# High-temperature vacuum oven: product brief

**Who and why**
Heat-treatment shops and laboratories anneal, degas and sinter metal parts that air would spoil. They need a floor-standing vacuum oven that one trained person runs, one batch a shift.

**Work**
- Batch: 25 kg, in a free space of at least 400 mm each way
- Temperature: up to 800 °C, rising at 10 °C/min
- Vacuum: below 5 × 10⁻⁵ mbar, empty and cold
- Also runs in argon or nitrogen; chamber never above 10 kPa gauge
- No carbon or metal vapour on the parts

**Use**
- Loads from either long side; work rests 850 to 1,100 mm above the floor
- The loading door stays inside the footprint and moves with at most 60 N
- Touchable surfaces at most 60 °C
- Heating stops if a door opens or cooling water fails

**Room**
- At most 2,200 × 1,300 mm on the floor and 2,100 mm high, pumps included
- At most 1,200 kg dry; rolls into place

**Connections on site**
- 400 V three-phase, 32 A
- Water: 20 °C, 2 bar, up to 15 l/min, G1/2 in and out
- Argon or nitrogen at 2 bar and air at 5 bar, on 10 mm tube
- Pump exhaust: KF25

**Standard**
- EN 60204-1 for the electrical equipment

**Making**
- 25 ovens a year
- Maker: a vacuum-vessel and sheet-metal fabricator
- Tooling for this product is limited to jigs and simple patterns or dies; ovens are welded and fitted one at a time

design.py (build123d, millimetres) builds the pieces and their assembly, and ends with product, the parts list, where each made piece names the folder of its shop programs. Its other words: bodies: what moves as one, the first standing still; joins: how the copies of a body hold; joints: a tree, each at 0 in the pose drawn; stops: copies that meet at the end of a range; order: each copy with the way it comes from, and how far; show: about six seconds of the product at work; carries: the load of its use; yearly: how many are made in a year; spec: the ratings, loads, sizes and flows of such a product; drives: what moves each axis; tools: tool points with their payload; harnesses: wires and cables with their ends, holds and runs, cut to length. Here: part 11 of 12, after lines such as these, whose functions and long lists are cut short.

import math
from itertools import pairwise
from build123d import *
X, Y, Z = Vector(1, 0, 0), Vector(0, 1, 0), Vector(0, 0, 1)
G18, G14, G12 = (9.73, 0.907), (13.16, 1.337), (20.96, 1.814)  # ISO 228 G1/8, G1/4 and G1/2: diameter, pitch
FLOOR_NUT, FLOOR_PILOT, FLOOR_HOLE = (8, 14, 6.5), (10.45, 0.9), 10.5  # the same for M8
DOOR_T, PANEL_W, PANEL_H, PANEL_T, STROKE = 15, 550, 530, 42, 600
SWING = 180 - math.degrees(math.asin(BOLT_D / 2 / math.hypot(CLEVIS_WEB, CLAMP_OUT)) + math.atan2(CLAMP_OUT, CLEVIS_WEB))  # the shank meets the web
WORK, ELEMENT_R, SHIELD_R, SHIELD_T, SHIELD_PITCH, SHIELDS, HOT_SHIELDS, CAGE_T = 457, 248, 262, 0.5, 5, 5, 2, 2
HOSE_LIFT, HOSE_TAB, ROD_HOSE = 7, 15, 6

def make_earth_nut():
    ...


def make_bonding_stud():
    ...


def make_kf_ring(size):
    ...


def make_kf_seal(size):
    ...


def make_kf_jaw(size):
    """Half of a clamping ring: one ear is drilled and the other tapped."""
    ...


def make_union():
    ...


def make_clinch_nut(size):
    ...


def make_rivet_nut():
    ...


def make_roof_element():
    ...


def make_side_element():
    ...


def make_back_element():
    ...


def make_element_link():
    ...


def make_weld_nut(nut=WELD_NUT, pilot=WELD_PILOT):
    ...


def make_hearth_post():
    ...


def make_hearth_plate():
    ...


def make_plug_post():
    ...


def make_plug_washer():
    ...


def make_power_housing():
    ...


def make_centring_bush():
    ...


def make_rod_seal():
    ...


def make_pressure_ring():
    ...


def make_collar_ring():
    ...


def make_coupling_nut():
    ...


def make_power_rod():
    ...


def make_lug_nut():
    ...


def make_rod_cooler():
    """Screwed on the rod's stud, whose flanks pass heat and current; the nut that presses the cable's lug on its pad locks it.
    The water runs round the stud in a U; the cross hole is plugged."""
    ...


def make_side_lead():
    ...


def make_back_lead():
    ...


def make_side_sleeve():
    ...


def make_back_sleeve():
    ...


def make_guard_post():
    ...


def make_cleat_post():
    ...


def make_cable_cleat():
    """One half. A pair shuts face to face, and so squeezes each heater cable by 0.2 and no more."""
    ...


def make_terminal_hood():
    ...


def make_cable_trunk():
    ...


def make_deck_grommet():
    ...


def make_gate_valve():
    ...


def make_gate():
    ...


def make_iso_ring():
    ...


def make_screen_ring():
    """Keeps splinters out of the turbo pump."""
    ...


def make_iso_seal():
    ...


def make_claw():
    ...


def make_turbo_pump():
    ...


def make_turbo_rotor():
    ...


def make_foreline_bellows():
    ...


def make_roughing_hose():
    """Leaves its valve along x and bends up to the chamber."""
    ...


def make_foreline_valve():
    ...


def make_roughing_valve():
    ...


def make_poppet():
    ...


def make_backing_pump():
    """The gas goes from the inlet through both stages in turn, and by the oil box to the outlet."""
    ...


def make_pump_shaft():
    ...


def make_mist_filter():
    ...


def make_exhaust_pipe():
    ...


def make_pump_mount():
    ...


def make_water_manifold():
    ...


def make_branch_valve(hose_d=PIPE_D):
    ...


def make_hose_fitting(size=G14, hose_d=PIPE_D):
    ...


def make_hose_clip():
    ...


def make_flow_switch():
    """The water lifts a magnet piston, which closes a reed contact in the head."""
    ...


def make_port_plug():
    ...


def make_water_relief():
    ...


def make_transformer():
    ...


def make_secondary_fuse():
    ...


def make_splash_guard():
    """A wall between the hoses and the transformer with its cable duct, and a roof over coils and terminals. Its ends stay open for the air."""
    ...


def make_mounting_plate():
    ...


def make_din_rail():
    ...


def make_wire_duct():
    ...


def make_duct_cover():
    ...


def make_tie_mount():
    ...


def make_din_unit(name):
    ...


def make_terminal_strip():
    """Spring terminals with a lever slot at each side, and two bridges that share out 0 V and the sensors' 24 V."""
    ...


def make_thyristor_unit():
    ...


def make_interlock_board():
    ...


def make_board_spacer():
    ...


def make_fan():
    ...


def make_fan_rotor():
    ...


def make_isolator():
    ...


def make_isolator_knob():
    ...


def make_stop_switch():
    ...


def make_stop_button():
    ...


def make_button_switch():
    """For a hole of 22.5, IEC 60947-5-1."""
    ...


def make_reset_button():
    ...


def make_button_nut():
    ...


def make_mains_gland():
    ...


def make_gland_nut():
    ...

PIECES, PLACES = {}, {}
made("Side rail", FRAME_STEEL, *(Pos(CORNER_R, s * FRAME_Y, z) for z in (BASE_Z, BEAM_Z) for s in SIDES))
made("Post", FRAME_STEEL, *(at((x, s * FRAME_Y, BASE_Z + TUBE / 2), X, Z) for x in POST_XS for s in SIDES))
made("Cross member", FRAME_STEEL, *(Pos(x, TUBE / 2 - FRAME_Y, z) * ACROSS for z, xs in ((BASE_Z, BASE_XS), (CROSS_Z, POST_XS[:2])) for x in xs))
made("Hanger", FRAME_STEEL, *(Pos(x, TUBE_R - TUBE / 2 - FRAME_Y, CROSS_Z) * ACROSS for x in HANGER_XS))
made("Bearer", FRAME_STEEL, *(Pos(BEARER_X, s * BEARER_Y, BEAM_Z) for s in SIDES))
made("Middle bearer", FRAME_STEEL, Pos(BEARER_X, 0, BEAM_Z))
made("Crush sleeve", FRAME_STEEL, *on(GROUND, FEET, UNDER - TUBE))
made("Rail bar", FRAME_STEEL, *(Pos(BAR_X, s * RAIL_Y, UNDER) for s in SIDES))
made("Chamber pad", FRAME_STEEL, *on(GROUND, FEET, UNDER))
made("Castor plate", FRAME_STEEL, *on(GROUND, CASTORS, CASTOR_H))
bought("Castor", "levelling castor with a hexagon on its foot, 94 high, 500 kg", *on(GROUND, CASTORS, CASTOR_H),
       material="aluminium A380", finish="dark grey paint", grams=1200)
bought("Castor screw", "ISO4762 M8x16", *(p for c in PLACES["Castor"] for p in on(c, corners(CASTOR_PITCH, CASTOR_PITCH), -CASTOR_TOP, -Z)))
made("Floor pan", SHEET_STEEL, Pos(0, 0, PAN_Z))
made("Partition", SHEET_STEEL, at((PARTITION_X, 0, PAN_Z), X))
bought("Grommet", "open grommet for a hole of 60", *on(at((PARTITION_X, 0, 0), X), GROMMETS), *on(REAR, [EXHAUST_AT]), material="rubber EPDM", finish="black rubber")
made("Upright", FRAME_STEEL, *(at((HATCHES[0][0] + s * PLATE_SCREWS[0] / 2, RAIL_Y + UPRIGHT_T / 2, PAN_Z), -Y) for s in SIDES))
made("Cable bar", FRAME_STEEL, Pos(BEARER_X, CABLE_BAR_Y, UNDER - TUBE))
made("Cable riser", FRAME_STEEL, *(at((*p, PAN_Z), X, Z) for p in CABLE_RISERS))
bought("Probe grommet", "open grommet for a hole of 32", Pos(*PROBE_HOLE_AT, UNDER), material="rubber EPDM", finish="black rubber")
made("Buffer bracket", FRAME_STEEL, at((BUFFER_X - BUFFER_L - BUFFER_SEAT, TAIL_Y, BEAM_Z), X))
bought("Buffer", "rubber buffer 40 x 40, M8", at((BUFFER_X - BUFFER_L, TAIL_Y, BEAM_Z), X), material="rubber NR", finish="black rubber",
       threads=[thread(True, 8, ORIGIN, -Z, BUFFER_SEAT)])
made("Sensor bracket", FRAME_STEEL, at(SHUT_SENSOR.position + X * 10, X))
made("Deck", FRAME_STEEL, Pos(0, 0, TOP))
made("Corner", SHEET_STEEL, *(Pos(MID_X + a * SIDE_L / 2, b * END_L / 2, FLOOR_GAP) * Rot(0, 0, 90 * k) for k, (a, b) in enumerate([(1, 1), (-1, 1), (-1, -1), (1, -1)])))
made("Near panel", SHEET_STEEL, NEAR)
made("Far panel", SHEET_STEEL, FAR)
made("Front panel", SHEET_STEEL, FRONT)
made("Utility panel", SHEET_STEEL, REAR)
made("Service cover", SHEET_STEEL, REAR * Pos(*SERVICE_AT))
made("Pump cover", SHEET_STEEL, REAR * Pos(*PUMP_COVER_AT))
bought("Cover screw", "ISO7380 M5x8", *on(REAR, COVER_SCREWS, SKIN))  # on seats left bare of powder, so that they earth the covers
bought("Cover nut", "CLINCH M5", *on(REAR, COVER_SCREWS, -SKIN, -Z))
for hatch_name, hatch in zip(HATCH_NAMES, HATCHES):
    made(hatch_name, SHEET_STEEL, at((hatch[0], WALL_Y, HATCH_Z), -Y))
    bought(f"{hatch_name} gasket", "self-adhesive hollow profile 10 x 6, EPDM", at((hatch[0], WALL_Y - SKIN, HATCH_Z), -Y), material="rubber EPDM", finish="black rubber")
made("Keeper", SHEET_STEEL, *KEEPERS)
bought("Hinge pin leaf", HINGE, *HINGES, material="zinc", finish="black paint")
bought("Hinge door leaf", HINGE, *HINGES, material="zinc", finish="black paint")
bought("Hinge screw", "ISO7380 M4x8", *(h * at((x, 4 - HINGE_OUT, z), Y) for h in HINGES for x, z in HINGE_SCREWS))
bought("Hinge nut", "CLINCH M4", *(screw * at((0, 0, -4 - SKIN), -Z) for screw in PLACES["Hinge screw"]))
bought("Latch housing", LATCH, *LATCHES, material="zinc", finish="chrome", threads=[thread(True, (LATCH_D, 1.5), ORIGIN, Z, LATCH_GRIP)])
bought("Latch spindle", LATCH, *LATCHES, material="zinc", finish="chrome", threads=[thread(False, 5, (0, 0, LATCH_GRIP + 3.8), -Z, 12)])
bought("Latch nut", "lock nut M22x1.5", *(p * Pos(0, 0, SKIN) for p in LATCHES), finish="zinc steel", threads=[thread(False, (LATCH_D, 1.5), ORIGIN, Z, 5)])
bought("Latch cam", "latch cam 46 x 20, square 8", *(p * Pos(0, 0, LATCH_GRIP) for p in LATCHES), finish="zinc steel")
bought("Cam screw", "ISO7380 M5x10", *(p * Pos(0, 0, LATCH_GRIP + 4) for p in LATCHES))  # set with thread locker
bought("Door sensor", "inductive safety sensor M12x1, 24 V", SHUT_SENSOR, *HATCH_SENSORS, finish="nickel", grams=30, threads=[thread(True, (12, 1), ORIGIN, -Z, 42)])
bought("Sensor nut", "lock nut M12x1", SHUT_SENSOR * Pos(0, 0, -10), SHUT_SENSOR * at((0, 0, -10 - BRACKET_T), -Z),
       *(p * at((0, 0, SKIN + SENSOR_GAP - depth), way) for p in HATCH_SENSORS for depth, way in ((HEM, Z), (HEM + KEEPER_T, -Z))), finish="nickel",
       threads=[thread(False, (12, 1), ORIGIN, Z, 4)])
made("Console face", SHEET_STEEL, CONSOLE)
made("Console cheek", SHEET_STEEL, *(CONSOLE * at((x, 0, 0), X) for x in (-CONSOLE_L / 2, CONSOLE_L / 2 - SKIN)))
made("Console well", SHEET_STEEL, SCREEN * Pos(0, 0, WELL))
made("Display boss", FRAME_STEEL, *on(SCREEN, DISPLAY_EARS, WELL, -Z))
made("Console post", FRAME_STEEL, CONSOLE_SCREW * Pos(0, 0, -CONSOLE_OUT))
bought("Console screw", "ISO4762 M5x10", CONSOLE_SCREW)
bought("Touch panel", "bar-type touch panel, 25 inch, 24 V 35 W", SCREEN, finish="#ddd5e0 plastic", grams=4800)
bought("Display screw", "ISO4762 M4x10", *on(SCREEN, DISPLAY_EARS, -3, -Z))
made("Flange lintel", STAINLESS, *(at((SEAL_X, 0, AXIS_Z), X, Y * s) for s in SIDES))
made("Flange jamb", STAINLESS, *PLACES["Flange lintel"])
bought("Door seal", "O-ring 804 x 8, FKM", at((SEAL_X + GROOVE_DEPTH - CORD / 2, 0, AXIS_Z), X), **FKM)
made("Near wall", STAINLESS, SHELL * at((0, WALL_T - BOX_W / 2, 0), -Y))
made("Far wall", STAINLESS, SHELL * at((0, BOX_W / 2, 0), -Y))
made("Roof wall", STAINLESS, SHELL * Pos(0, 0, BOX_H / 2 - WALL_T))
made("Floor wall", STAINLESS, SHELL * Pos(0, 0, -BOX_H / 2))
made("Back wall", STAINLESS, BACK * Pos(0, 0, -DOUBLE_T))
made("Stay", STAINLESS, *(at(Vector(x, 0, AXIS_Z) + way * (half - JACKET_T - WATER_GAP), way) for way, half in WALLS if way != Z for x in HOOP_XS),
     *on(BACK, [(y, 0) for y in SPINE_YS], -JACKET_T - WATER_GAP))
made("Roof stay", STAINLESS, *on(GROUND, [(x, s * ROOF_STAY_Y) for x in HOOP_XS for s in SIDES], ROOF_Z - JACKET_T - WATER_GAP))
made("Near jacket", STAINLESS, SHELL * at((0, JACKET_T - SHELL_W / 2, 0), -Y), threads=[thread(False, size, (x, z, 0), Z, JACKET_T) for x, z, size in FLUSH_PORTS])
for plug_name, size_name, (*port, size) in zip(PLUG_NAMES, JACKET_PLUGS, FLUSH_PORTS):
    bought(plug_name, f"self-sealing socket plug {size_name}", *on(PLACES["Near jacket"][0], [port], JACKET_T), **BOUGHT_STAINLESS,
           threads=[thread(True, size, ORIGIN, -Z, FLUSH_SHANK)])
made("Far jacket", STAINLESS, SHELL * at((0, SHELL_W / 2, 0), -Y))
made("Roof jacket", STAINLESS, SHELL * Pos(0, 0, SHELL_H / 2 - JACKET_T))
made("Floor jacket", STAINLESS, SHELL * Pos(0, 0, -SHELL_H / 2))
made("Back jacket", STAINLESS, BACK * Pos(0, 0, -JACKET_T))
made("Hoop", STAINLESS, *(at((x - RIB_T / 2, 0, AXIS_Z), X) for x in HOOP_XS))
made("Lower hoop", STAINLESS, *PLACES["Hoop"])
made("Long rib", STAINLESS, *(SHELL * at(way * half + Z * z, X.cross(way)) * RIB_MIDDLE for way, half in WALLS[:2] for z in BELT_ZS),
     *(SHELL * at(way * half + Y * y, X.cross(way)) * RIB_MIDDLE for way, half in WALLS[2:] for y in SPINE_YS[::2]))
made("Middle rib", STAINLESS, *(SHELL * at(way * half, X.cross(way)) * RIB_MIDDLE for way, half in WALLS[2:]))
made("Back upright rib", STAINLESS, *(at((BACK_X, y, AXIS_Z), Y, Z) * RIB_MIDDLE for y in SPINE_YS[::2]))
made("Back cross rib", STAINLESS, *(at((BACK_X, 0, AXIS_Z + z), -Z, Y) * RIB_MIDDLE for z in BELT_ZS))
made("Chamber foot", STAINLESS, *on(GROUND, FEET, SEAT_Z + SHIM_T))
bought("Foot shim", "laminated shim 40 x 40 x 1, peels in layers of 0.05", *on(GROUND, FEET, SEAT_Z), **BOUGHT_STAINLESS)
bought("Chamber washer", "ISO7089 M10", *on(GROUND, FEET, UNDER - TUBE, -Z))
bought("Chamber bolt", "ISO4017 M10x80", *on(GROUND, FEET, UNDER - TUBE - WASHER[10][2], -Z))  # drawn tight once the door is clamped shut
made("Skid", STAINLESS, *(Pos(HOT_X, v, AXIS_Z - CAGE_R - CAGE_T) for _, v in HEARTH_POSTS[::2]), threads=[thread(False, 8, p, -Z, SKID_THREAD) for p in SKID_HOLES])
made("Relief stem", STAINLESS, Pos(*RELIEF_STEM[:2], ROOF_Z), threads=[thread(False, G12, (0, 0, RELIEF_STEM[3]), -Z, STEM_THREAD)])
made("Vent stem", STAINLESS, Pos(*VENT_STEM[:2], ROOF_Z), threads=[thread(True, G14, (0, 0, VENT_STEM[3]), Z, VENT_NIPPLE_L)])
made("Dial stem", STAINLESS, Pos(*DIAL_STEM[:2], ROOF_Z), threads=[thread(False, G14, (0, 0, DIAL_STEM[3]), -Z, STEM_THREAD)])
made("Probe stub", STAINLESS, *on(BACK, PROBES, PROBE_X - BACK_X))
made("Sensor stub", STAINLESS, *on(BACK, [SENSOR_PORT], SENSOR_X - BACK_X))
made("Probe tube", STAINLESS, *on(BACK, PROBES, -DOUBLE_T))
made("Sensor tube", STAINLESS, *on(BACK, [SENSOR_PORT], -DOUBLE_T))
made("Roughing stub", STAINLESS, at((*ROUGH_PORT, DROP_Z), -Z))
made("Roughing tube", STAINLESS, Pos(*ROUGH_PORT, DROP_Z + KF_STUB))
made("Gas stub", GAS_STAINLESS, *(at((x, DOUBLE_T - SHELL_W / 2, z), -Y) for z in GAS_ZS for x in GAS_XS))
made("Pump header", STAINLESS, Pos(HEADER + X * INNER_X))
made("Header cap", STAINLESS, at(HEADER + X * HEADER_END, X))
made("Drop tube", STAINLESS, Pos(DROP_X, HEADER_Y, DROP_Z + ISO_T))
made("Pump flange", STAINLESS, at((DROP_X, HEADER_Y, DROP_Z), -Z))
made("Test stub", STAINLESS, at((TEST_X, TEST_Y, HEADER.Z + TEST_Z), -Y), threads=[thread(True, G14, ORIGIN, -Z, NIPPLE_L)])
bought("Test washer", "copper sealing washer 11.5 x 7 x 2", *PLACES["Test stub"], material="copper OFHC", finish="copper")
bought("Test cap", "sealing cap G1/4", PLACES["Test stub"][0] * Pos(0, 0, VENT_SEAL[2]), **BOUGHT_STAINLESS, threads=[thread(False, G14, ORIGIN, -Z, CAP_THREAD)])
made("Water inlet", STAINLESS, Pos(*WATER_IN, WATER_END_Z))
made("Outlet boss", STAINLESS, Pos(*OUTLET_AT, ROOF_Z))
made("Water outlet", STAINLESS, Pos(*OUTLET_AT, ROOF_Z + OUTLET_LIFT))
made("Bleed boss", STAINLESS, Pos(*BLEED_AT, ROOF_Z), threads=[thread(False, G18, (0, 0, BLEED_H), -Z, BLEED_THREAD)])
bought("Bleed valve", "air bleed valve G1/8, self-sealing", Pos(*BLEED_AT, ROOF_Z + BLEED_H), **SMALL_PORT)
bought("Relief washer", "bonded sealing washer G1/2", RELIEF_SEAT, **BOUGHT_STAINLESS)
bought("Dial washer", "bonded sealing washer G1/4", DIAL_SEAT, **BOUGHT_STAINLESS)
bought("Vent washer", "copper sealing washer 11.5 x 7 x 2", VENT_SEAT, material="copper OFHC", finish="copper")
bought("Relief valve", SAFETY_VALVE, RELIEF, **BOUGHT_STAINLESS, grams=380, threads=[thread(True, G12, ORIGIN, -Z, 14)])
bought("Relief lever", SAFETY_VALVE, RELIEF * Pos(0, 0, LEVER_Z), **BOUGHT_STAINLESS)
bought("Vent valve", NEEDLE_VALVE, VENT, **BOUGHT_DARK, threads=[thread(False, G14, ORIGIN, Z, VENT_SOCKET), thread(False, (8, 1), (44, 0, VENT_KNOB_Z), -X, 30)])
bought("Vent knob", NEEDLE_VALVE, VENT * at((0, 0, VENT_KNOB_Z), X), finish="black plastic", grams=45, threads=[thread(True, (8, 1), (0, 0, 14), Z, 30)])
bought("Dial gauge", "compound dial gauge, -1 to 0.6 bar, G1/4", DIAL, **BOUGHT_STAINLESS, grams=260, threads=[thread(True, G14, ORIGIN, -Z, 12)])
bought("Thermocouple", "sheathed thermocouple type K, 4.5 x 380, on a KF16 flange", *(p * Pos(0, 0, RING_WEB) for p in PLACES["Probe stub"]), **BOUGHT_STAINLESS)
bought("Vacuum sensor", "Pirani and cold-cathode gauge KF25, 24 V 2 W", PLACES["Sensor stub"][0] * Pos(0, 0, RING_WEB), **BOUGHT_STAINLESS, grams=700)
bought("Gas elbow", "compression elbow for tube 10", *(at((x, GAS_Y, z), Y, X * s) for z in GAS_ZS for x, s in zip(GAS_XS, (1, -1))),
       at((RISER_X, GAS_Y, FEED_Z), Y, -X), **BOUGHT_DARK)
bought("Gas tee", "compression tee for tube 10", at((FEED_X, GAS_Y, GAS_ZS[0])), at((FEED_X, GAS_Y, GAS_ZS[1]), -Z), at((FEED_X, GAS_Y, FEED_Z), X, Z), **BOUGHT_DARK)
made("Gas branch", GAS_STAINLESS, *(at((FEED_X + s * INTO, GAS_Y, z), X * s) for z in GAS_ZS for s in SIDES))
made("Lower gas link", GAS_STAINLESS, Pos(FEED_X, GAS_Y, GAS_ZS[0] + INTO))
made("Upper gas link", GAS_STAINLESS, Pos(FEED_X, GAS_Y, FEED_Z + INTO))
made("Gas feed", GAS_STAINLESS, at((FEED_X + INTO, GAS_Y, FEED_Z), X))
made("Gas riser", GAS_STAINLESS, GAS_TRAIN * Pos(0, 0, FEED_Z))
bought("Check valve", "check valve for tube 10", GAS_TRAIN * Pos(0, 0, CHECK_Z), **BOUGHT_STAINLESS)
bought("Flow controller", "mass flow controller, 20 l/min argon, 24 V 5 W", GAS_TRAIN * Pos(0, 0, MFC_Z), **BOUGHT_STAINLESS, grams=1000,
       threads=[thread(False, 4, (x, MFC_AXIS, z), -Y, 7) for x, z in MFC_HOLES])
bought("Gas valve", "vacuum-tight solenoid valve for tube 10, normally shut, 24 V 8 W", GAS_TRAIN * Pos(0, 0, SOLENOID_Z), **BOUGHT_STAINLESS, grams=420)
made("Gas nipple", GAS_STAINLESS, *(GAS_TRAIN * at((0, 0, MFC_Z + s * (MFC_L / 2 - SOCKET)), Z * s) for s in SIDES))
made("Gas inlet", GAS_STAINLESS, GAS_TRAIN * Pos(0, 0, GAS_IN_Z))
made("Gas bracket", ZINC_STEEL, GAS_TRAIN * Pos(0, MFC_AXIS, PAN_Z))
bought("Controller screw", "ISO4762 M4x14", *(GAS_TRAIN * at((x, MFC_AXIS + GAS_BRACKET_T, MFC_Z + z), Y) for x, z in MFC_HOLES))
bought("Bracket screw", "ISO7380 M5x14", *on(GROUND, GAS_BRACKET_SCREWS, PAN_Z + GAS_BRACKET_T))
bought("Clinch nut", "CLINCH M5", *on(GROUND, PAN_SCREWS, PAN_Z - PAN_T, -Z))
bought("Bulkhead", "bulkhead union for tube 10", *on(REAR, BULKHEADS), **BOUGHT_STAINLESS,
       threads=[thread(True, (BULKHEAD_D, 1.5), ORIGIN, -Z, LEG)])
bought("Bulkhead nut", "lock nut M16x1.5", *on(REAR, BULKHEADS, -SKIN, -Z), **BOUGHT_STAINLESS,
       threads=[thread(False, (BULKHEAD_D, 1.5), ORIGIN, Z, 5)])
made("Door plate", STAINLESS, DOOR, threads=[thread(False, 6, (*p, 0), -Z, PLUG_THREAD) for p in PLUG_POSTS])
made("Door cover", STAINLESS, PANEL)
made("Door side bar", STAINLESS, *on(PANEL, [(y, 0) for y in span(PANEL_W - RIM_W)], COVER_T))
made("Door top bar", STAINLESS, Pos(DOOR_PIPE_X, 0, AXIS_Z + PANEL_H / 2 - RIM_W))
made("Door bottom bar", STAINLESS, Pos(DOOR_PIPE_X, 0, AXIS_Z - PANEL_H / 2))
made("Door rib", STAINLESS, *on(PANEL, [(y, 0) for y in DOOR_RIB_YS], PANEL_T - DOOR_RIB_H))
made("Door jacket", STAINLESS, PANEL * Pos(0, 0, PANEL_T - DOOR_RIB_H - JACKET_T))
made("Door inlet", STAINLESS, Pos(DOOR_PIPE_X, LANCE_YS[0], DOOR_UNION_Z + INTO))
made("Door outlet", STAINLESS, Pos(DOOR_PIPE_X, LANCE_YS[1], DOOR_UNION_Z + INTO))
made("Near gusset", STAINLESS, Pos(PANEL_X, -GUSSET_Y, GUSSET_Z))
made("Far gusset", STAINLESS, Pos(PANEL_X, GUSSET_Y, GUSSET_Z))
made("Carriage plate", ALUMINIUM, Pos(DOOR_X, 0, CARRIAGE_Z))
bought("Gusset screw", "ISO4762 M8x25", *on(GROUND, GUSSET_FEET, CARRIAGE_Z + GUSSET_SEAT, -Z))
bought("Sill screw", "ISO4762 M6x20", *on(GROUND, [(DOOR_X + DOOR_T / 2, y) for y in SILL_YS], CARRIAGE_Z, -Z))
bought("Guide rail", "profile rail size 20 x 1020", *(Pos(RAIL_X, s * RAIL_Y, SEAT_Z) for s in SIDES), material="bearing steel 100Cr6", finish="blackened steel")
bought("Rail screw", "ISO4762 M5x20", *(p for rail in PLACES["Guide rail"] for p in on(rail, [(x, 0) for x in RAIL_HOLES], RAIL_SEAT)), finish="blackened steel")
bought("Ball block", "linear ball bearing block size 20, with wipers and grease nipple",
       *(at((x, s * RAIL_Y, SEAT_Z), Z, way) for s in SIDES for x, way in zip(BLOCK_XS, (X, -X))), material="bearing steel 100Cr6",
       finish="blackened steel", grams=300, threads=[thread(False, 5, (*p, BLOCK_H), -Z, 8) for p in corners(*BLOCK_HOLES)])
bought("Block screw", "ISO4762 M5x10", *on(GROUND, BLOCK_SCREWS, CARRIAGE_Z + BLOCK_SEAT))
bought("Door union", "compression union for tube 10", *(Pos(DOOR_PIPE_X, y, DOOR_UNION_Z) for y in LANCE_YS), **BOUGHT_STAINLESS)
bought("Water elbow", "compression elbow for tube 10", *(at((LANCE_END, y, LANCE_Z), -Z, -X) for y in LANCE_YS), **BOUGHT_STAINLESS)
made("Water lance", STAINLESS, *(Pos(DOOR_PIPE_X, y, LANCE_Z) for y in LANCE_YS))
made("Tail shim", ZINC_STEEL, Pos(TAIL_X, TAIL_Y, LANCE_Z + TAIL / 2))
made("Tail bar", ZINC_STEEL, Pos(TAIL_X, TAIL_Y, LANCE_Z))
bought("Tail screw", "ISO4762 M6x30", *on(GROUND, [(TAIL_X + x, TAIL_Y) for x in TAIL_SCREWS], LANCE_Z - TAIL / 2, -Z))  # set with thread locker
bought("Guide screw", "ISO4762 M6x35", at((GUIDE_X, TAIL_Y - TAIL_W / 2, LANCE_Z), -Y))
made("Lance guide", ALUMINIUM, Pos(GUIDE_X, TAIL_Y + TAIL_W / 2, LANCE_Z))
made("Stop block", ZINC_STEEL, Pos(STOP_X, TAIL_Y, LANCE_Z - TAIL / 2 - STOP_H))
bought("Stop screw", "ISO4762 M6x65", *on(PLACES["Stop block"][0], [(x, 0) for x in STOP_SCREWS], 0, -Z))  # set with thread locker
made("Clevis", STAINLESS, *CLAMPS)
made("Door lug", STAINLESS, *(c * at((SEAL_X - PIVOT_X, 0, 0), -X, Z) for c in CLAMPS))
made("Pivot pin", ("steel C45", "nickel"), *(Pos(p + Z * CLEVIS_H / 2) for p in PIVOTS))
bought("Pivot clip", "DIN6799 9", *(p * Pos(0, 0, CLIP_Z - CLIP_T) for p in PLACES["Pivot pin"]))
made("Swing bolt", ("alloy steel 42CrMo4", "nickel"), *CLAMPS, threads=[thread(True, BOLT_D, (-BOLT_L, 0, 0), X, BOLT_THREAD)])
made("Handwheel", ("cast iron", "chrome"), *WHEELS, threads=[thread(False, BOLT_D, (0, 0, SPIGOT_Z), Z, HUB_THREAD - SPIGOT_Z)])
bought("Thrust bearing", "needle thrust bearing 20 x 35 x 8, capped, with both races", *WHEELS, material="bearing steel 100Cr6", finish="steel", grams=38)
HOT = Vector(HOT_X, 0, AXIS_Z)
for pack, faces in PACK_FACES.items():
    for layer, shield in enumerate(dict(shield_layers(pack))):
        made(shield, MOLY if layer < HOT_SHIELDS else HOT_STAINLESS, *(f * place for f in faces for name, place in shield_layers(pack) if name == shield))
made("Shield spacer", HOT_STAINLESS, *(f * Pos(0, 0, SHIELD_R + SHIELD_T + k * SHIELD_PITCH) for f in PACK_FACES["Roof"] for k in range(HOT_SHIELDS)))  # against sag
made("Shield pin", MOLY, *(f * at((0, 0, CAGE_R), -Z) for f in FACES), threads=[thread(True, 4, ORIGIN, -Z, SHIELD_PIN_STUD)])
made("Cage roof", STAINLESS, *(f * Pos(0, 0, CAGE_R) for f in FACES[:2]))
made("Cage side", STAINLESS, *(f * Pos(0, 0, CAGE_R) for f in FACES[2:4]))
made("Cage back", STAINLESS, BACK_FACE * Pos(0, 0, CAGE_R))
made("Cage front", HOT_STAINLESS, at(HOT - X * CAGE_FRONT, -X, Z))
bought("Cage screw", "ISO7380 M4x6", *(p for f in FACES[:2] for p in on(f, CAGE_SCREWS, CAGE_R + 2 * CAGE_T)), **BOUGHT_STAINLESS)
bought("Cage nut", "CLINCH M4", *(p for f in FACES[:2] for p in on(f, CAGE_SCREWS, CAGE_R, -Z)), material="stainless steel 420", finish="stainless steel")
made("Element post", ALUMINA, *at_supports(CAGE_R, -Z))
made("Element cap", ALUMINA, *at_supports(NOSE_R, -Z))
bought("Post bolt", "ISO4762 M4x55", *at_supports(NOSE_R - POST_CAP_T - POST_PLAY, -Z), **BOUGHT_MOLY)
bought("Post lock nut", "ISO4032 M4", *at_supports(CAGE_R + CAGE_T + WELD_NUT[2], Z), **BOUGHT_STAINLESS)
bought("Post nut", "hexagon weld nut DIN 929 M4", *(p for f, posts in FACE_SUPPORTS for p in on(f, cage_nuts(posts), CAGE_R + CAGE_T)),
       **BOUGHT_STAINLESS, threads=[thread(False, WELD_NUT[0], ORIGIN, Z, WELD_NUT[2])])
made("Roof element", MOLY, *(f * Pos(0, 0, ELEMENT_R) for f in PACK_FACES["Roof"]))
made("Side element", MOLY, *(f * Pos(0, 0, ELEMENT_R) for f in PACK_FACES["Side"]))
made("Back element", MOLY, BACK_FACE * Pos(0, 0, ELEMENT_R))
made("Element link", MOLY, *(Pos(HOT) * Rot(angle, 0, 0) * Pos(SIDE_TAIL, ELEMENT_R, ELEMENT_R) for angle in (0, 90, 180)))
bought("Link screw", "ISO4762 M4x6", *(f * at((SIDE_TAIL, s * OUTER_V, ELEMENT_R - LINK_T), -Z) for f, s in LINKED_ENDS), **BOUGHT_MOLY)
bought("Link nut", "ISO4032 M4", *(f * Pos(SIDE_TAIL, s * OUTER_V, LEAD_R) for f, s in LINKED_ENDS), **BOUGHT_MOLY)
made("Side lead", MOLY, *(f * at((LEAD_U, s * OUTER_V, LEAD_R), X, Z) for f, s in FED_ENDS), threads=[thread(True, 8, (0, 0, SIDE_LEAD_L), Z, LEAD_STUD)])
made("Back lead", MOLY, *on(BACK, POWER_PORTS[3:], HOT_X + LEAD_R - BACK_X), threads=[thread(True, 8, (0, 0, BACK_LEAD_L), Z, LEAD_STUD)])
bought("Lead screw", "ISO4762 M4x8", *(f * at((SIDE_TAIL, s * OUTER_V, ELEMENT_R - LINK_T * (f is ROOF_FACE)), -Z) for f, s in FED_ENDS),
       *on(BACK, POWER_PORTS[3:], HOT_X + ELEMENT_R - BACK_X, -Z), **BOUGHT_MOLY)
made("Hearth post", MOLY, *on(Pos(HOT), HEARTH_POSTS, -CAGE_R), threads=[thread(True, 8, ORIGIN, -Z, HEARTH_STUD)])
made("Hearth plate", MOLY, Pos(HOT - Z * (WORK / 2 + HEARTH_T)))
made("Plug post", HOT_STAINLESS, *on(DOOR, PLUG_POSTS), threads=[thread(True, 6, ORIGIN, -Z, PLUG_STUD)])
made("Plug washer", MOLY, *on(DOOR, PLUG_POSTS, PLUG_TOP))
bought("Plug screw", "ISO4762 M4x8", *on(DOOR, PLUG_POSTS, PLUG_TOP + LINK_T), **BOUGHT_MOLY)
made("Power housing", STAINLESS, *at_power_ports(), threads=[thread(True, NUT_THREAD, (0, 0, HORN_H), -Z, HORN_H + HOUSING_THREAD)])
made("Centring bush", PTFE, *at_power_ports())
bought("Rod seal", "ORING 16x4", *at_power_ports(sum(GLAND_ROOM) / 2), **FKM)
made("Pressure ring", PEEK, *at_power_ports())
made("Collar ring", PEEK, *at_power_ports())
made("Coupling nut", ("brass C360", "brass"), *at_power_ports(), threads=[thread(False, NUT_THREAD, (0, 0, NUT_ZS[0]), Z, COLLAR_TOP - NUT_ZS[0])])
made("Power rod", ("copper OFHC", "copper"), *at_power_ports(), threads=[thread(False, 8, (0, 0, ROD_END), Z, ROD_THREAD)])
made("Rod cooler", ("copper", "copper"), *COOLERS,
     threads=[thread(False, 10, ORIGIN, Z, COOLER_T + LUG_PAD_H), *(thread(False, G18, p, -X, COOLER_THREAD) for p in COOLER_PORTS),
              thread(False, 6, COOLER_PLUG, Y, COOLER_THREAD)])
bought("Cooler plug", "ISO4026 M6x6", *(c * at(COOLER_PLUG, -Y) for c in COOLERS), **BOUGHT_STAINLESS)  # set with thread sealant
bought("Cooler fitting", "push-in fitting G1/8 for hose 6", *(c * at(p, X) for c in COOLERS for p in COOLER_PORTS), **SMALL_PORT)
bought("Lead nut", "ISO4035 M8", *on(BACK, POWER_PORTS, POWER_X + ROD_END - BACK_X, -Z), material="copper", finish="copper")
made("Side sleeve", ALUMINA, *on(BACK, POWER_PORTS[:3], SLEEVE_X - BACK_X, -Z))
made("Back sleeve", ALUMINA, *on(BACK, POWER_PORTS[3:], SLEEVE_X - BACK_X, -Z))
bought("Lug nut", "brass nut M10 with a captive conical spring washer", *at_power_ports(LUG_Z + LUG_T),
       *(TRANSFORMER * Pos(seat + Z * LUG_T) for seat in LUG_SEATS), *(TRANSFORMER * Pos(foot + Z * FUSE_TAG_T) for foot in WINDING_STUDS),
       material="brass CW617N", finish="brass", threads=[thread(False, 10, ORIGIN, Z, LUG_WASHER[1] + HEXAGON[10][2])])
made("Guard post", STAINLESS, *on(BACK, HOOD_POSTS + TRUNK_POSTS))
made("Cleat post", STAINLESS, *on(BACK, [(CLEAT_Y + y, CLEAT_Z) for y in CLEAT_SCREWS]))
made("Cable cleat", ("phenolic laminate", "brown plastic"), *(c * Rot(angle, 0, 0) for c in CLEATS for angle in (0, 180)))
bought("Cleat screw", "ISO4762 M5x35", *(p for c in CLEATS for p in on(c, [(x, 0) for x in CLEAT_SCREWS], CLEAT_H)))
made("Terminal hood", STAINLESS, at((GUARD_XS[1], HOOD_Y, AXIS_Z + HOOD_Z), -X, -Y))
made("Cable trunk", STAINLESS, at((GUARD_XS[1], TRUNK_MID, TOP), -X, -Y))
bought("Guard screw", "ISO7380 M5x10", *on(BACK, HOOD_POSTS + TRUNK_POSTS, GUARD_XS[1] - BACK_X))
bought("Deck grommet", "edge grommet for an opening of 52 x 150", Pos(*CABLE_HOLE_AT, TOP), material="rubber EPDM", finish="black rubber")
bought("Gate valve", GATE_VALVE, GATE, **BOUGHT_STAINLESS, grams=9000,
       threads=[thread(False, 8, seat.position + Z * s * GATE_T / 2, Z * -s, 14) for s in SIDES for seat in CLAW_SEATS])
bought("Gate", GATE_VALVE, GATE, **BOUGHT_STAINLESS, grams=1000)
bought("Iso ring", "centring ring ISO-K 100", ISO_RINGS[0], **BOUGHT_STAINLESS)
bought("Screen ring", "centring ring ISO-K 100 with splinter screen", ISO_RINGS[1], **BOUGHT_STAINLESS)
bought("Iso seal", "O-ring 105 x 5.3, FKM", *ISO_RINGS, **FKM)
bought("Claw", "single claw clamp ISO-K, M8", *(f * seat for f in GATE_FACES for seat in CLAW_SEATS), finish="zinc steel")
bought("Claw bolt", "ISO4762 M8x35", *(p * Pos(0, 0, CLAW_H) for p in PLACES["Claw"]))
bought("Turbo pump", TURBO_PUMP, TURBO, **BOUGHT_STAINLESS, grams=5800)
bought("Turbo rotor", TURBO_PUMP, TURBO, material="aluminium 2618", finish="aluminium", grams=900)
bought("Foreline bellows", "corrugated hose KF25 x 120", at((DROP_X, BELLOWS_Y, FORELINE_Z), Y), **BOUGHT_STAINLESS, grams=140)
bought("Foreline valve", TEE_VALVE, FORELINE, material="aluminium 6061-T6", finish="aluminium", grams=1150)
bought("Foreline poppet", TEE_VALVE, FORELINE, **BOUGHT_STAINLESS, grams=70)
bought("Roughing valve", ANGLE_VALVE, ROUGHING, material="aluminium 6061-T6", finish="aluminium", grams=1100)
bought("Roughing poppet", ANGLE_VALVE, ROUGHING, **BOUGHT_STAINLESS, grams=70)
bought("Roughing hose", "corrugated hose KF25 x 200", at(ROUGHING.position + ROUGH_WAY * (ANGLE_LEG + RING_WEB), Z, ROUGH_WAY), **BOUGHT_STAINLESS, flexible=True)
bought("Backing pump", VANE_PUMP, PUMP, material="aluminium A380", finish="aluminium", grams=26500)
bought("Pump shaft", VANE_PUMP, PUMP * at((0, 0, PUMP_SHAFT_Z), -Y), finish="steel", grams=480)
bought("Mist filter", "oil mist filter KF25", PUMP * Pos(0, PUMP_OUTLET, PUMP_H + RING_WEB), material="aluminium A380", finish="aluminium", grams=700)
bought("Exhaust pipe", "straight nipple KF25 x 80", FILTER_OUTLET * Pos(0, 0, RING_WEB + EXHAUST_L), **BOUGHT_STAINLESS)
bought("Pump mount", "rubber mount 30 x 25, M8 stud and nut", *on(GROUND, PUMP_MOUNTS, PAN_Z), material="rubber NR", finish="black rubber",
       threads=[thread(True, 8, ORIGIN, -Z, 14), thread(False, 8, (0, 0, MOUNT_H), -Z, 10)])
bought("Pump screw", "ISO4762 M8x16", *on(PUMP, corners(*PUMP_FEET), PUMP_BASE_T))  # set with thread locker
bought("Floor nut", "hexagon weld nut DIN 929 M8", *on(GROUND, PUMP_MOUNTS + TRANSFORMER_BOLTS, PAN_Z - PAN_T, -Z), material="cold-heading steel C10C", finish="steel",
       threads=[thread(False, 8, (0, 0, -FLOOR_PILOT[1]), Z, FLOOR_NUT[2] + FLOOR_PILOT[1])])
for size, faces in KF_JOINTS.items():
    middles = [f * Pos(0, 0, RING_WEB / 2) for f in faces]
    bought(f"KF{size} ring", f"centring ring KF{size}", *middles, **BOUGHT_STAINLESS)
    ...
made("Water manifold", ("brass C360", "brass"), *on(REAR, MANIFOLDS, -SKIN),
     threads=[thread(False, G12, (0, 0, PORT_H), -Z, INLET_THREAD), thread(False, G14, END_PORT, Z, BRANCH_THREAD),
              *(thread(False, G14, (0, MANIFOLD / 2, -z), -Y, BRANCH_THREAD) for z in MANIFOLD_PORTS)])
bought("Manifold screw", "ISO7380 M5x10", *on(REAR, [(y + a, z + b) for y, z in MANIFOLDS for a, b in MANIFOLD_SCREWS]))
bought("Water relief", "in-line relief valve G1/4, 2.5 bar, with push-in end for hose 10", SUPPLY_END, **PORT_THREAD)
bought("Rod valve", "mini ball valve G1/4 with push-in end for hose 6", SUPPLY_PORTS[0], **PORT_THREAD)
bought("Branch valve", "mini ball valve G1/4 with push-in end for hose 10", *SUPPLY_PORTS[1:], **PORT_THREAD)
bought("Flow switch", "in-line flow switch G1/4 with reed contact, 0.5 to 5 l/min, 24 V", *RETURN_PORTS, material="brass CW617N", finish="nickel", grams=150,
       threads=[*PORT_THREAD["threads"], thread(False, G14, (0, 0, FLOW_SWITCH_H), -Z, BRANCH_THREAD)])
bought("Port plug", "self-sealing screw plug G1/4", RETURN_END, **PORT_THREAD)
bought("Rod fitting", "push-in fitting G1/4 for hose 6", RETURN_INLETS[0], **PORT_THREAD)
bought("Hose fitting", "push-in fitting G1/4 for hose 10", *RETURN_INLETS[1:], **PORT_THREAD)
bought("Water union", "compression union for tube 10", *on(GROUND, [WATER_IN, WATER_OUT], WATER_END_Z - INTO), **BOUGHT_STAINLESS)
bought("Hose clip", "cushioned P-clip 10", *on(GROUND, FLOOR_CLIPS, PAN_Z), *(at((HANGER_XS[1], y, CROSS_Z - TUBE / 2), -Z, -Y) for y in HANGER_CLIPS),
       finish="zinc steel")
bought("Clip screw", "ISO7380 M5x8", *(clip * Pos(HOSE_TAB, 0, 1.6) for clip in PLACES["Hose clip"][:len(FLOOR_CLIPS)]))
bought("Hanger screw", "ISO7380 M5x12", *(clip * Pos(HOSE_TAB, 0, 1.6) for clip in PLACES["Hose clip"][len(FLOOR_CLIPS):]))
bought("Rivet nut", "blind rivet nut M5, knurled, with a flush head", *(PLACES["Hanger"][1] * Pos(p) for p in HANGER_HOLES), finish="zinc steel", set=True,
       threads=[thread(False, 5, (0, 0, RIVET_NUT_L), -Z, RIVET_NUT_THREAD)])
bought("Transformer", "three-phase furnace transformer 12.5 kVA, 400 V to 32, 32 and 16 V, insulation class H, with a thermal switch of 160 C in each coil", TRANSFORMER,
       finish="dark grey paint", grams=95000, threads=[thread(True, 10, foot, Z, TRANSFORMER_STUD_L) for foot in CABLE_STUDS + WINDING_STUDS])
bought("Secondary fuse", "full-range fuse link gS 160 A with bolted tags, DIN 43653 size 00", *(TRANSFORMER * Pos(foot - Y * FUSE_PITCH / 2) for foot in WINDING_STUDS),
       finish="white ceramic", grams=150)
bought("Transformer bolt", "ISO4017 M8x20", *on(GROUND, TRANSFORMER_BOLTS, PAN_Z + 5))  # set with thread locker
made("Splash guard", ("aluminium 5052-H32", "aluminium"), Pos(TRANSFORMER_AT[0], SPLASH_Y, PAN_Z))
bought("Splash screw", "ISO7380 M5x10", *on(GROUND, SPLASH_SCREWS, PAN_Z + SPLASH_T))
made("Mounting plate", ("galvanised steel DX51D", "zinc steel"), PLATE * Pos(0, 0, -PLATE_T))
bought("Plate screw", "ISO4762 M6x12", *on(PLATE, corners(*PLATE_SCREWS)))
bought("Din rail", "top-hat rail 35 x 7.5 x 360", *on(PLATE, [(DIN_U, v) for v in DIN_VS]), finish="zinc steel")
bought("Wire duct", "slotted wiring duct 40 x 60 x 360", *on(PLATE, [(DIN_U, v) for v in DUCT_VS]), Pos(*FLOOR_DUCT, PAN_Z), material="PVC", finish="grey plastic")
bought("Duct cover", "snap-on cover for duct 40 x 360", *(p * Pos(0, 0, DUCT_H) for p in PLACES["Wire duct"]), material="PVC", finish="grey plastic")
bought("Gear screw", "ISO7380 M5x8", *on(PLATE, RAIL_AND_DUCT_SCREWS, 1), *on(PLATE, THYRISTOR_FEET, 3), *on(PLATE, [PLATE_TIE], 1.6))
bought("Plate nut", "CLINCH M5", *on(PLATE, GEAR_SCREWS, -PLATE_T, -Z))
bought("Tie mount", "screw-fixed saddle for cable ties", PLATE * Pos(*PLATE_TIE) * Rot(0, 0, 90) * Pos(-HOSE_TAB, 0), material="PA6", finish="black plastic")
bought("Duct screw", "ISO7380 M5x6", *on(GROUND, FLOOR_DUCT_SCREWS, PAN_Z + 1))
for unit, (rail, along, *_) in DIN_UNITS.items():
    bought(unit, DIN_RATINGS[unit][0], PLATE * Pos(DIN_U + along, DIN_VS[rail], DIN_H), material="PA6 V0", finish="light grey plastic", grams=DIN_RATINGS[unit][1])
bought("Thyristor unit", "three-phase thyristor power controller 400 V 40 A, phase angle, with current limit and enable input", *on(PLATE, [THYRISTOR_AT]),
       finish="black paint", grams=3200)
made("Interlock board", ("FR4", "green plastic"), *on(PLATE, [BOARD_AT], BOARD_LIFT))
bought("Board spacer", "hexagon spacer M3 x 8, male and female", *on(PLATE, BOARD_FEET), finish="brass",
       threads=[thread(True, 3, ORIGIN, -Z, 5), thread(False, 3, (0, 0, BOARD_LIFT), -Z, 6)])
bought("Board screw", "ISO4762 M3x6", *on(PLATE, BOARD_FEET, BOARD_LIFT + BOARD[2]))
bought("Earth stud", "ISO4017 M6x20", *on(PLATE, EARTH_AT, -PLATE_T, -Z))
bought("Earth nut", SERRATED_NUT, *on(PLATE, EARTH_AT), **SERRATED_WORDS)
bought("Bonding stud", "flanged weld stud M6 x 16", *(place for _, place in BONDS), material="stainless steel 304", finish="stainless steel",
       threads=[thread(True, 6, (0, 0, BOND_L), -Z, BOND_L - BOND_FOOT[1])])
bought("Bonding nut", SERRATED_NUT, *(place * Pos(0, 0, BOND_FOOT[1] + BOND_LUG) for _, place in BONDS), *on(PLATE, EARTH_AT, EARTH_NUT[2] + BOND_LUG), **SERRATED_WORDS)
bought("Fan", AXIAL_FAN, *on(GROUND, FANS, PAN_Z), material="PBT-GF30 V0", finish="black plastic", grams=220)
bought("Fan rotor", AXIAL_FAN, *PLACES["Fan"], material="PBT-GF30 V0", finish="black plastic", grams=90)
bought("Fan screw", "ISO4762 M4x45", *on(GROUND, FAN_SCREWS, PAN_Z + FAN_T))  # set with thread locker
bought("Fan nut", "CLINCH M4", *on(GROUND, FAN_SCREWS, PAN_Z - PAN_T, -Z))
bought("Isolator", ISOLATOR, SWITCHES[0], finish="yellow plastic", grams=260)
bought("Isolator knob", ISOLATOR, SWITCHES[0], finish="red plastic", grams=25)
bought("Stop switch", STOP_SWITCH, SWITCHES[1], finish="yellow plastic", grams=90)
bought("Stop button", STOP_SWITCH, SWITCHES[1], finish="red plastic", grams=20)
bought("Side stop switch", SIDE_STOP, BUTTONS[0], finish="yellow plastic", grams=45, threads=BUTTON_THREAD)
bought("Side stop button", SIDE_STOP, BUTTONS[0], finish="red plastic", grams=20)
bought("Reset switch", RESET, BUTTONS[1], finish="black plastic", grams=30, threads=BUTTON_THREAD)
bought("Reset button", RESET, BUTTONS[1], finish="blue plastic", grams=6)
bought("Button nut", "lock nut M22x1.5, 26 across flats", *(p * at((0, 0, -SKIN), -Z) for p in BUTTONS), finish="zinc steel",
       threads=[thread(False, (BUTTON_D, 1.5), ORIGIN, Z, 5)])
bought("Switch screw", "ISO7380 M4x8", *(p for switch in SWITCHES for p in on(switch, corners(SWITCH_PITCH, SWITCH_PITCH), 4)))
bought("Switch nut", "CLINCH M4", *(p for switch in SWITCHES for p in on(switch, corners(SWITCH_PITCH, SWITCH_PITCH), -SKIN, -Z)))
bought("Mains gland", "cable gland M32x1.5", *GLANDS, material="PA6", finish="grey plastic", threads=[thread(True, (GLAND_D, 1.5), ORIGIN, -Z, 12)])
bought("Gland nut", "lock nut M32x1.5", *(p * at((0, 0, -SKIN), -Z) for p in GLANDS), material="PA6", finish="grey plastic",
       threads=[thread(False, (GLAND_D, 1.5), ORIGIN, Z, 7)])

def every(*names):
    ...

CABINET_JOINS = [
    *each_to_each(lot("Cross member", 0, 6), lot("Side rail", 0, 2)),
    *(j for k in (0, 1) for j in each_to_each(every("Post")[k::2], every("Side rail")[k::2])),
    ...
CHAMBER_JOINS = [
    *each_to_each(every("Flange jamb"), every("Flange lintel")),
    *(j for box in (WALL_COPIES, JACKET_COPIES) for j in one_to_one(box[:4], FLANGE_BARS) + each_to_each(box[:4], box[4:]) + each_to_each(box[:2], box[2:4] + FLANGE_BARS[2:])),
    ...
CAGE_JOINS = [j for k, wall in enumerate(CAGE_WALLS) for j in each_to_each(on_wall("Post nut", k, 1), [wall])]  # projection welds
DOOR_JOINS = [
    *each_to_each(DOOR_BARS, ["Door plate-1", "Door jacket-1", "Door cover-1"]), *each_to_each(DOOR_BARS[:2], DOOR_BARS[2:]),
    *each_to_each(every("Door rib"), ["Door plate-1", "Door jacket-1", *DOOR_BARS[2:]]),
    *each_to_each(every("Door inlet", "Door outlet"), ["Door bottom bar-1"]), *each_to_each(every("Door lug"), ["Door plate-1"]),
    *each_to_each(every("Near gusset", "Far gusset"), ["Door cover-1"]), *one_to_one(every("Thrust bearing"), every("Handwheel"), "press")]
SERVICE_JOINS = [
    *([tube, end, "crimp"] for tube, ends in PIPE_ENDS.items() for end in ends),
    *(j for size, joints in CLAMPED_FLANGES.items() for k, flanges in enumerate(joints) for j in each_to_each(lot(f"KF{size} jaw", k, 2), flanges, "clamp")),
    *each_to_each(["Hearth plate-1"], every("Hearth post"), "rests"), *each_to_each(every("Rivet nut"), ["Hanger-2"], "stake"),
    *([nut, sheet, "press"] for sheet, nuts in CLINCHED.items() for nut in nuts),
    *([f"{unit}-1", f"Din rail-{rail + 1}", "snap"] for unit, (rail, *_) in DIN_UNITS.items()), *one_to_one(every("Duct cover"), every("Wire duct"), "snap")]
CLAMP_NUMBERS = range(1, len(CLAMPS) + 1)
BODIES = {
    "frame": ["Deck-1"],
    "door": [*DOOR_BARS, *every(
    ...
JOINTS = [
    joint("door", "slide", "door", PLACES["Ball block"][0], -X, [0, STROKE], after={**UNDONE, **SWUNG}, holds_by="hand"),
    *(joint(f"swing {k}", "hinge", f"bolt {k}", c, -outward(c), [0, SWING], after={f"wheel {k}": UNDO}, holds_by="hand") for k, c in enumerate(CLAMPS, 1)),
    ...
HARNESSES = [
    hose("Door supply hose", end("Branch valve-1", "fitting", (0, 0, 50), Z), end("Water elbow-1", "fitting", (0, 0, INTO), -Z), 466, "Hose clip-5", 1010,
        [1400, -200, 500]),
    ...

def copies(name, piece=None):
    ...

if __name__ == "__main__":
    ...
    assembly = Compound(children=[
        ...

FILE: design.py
        *copies("Post nut", make_weld_nut()),  # Post nut
        *copies("Post lock nut"),  # Post lock nut
        *copies("Roof element", make_roof_element()),  # Roof element
        *copies("Side element", make_side_element()),  # Side element
        *copies("Back element", make_back_element()),  # Back element
        *copies("Element link", make_element_link()),  # Element link
        *copies("Link screw"),  # Link screw
        *copies("Link nut"),  # Link nut
        *copies("Side lead", make_side_lead()),  # Side lead
        *copies("Back lead", make_back_lead()),  # Back lead
        *copies("Lead screw"),  # Lead screw
        *copies("Hearth post", make_hearth_post()),  # Hearth post
        *copies("Hearth plate", make_hearth_plate()),  # Hearth plate
        *copies("Plug post", make_plug_post()),  # Plug post
        *copies("Plug washer", make_plug_washer()),  # Plug washer
        *copies("Plug screw"),  # Plug screw
        *copies("Power housing", make_power_housing()),  # Power housing
        *copies("Centring bush", make_centring_bush()),  # Centring bush
        *copies("Rod seal", make_rod_seal()),  # Rod seal
        *copies("Pressure ring", make_pressure_ring()),  # Pressure ring
        *copies("Collar ring", make_collar_ring()),  # Collar ring
        *copies("Coupling nut", make_coupling_nut()),  # Coupling nut
        *copies("Power rod", make_power_rod()),  # Power rod
        *copies("Rod cooler", make_rod_cooler()),  # Rod cooler
        *copies("Cooler plug"),  # Cooler plug
        *copies("Cooler fitting", make_hose_fitting(G18, ROD_HOSE)),  # Cooler fitting
        *copies("Lead nut"),  # Lead nut
        *copies("Side sleeve", make_side_sleeve()),  # Side sleeve
        *copies("Back sleeve", make_back_sleeve()),  # Back sleeve
        *copies("Lug nut", make_lug_nut()),  # Lug nut
        *copies("Guard post", make_guard_post()),  # Guard post
        *copies("Cleat post", make_cleat_post()),  # Cleat post
        *copies("Cable cleat", make_cable_cleat()),  # Cable cleat
        *copies("Cleat screw"),  # Cleat screw
        *copies("Terminal hood", make_terminal_hood()),  # Terminal hood
        *copies("Cable trunk", make_cable_trunk()),  # Cable trunk
        *copies("Guard screw"),  # Guard screw
        *copies("Deck grommet", make_deck_grommet()),  # Deck grommet
        *copies("Gate valve", make_gate_valve()),  # Gate valve
        *copies("Gate", make_gate()),  # Gate
        *copies("Iso ring", make_iso_ring()),  # Iso ring
        *copies("Screen ring", make_screen_ring()),  # Screen ring
        *copies("Iso seal", make_iso_seal()),  # Iso seal
        *copies("Claw", make_claw()),  # Claw
        *copies("Claw bolt"),  # Claw bolt
        *copies("Turbo pump", make_turbo_pump()),  # Turbo pump
        *copies("Turbo rotor", make_turbo_rotor()),  # Turbo rotor
        *copies("Foreline bellows", make_foreline_bellows()),  # Foreline bellows
        *copies("Foreline valve", make_foreline_valve()),  # Foreline valve
        *copies("Foreline poppet", make_poppet()),  # Foreline poppet
        *copies("Roughing valve", make_roughing_valve()),  # Roughing valve
        *copies("Roughing poppet", make_poppet()),  # Roughing poppet
        *copies("Roughing hose", make_roughing_hose()),  # Roughing hose
        *copies("Backing pump", make_backing_pump()),  # Backing pump
        *copies("Pump shaft", make_pump_shaft()),  # Pump shaft
        *copies("Mist filter", make_mist_filter()),  # Mist filter
        *copies("Exhaust pipe", make_exhaust_pipe()),  # Exhaust pipe
        *copies("Pump mount", make_pump_mount()),  # Pump mount
        *copies("Pump screw"),  # Pump screw
        *copies("Floor nut", make_weld_nut(FLOOR_NUT, FLOOR_PILOT)),  # Floor nut
        *copies("KF16 ring", make_kf_ring(16)),  # KF16 ring
        *copies("KF16 seal", make_kf_seal(16)),  # KF16 seal
        *copies("KF16 jaw", make_kf_jaw(16)),  # KF16 jaw
        *copies("KF16 screw"),  # KF16 screw
        *copies("KF25 ring", make_kf_ring(25)),  # KF25 ring
        *copies("KF25 seal", make_kf_seal(25)),  # KF25 seal
        *copies("KF25 jaw", make_kf_jaw(25)),  # KF25 jaw
        *copies("KF25 screw"),  # KF25 screw
        *copies("Water manifold", make_water_manifold()),  # Water manifold
        *copies("Manifold screw"),  # Manifold screw
        *copies("Water relief", make_water_relief()),  # Water relief
        *copies("Rod valve", make_branch_valve(ROD_HOSE)),  # Rod valve
        *copies("Branch valve", make_branch_valve()),  # Branch valve
        *copies("Flow switch", make_flow_switch()),  # Flow switch
        *copies("Port plug", make_port_plug()),  # Port plug
        *copies("Rod fitting", make_hose_fitting(G14, ROD_HOSE)),  # Rod fitting
        *copies("Hose fitting", make_hose_fitting()),  # Hose fitting
        *copies("Water union", make_union()),  # Water union
        *copies("Hose clip", make_hose_clip()),  # Hose clip
        *copies("Clip screw"),  # Clip screw
        *copies("Hanger screw"),  # Hanger screw
        *copies("Rivet nut", make_rivet_nut()),  # Rivet nut
        *copies("Transformer", make_transformer()),  # Transformer
        *copies("Secondary fuse", make_secondary_fuse()),  # Secondary fuse
        *copies("Transformer bolt"),  # Transformer bolt
        *copies("Splash guard", make_splash_guard()),  # Splash guard
        *copies("Splash screw"),  # Splash screw
        *copies("Mounting plate", make_mounting_plate()),  # Mounting plate
        *copies("Plate screw"),  # Plate screw
        *copies("Din rail", make_din_rail()),  # Din rail
        *copies("Wire duct", make_wire_duct()),  # Wire duct
        *copies("Duct cover", make_duct_cover()),  # Duct cover
        *copies("Gear screw"),  # Gear screw
        *copies("Plate nut", make_clinch_nut(5)),  # Plate nut
        *copies("Tie mount", make_tie_mount()),  # Tie mount
        *copies("Duct screw"),  # Duct screw
        *copies("Main breaker", make_din_unit("Main breaker")),  # Main breaker
        *copies("Control breaker", make_din_unit("Control breaker")),  # Control breaker
        *copies("Pump starter", make_din_unit("Pump starter")),  # Pump starter
        *copies("Pump contactor", make_din_unit("Pump contactor")),  # Pump contactor
        *copies("Fuse holder", make_din_unit("Fuse holder")),  # Fuse holder
        *copies("Heater contactor", make_din_unit("Heater contactor")),  # Heater contactor
        *copies("Power supply", make_din_unit("Power supply")),  # Power supply
        *copies("Fuse module", make_din_unit("Fuse module")),  # Fuse module
        *copies("Controller", make_din_unit("Controller")),  # Controller
        *copies("Temperature limiter", make_din_unit("Temperature limiter")),  # Temperature limiter
        *copies("Safety relay", make_din_unit("Safety relay")),  # Safety relay
        *copies("Terminal strip", make_terminal_strip()),  # Terminal strip
        *copies("Thyristor unit", make_thyristor_unit()),  # Thyristor unit
        *copies("Interlock board", make_interlock_board()),  # Interlock board
        *copies("Board spacer", make_board_spacer()),  # Board spacer
        *copies("Board screw"),  # Board screw
        *copies("Earth stud"),  # Earth stud
        *copies("Earth nut", make_earth_nut()),  # Earth nut
        *copies("Bonding stud", make_bonding_stud()),  # Bonding stud
        *copies("Bonding nut", make_earth_nut()),  # Bonding nut
        *copies("Fan", make_fan()),  # Fan
        *copies("Fan rotor", make_fan_rotor()),  # Fan rotor
        *copies("Fan screw"),  # Fan screw
        *copies("Fan nut", make_clinch_nut(4)),  # Fan nut
        *copies("Isolator", make_isolator()),  # Isolator
        *copies("Isolator knob", make_isolator_knob()),  # Isolator knob
        *copies("Stop switch", make_stop_switch()),  # Stop switch
        *copies("Stop button", make_stop_button()),  # Stop button
        *copies("Side stop switch", make_button_switch()),  # Side stop switch
        *copies("Side stop button", make_stop_button()),  # Side stop button
        *copies("Reset switch", make_button_switch()),  # Reset switch
        *copies("Reset button", make_reset_button()),  # Reset button
        *copies("Button nut", make_button_nut()),  # Button nut
        *copies("Switch screw"),  # Switch screw
        *copies("Switch nut", make_clinch_nut(4)),  # Switch nut
        *copies("Mains gland", make_mains_gland()),  # Mains gland
        *copies("Gland nut", make_gland_nut()),  # Gland nut
    ])

product = {
    "name": "High-temperature vacuum oven with sliding door",
    "yearly": 25,
    "pieces": PIECES,
    "bodies": BODIES,
    "joins": CABINET_JOINS + CHAMBER_JOINS + CAGE_JOINS + DOOR_JOINS + SERVICE_JOINS,
    "joints": JOINTS,
    "stops": [
        {"joint": "door", "at": 0, "between": ["Door plate-1", "Flange lintel-1"]}, {"joint": "door", "at": STROKE, "between": ["Stop block-1", "Buffer-1"]},
        *({"joint": f"swing {k}", "at": angle, "between": [f"Swing bolt-{k}", f"{name}-{k}"]} for k in CLAMP_NUMBERS
            for angle, name in ((0, "Door lug"), (SWING, "Clevis")))],
    "drives": [
        {"joint": "gate", "by": every("Gate valve", "Gate"), "rated": 600, "peak": 980, "speed": 75, "brake": False},  # bore 50 at 5 bar, less its spring
        {"joint": "foreline valve", "by": every("Foreline valve", "Foreline poppet"), "rated": 80, "peak": 120, "speed": 80, "brake": False},
        {"joint": "roughing valve", "by": every("Roughing valve", "Roughing poppet"), "rated": 80, "peak": 120, "speed": 80, "brake": False},
        {"joint": "turbo", "by": every("Turbo pump", "Turbo rotor"), "rated": 0.025, "peak": 0.04, "speed": 360000, "brake": False},  # 60,000 rpm
        {"joint": "backing pump", "by": every("Backing pump", "Pump shaft"), "rated": 3.6, "peak": 8, "speed": 8640, "brake": False},  # 1,440 rpm
        *({"joint": f"fan {k}", "by": [f"Fan-{k}", f"Fan rotor-{k}"], "rated": 0.012, "peak": 0.025, "speed": 16200, "brake": False} for k in (1, 2))],
    "tools": [{"on": "Hearth plate-1", "at": list(HOT - Z * WORK / 2), "payload_kg": 30}],
    "carries": [{"on": ["Hearth plate-1"], "newtons": 300}],
    "harnesses": HARNESSES,
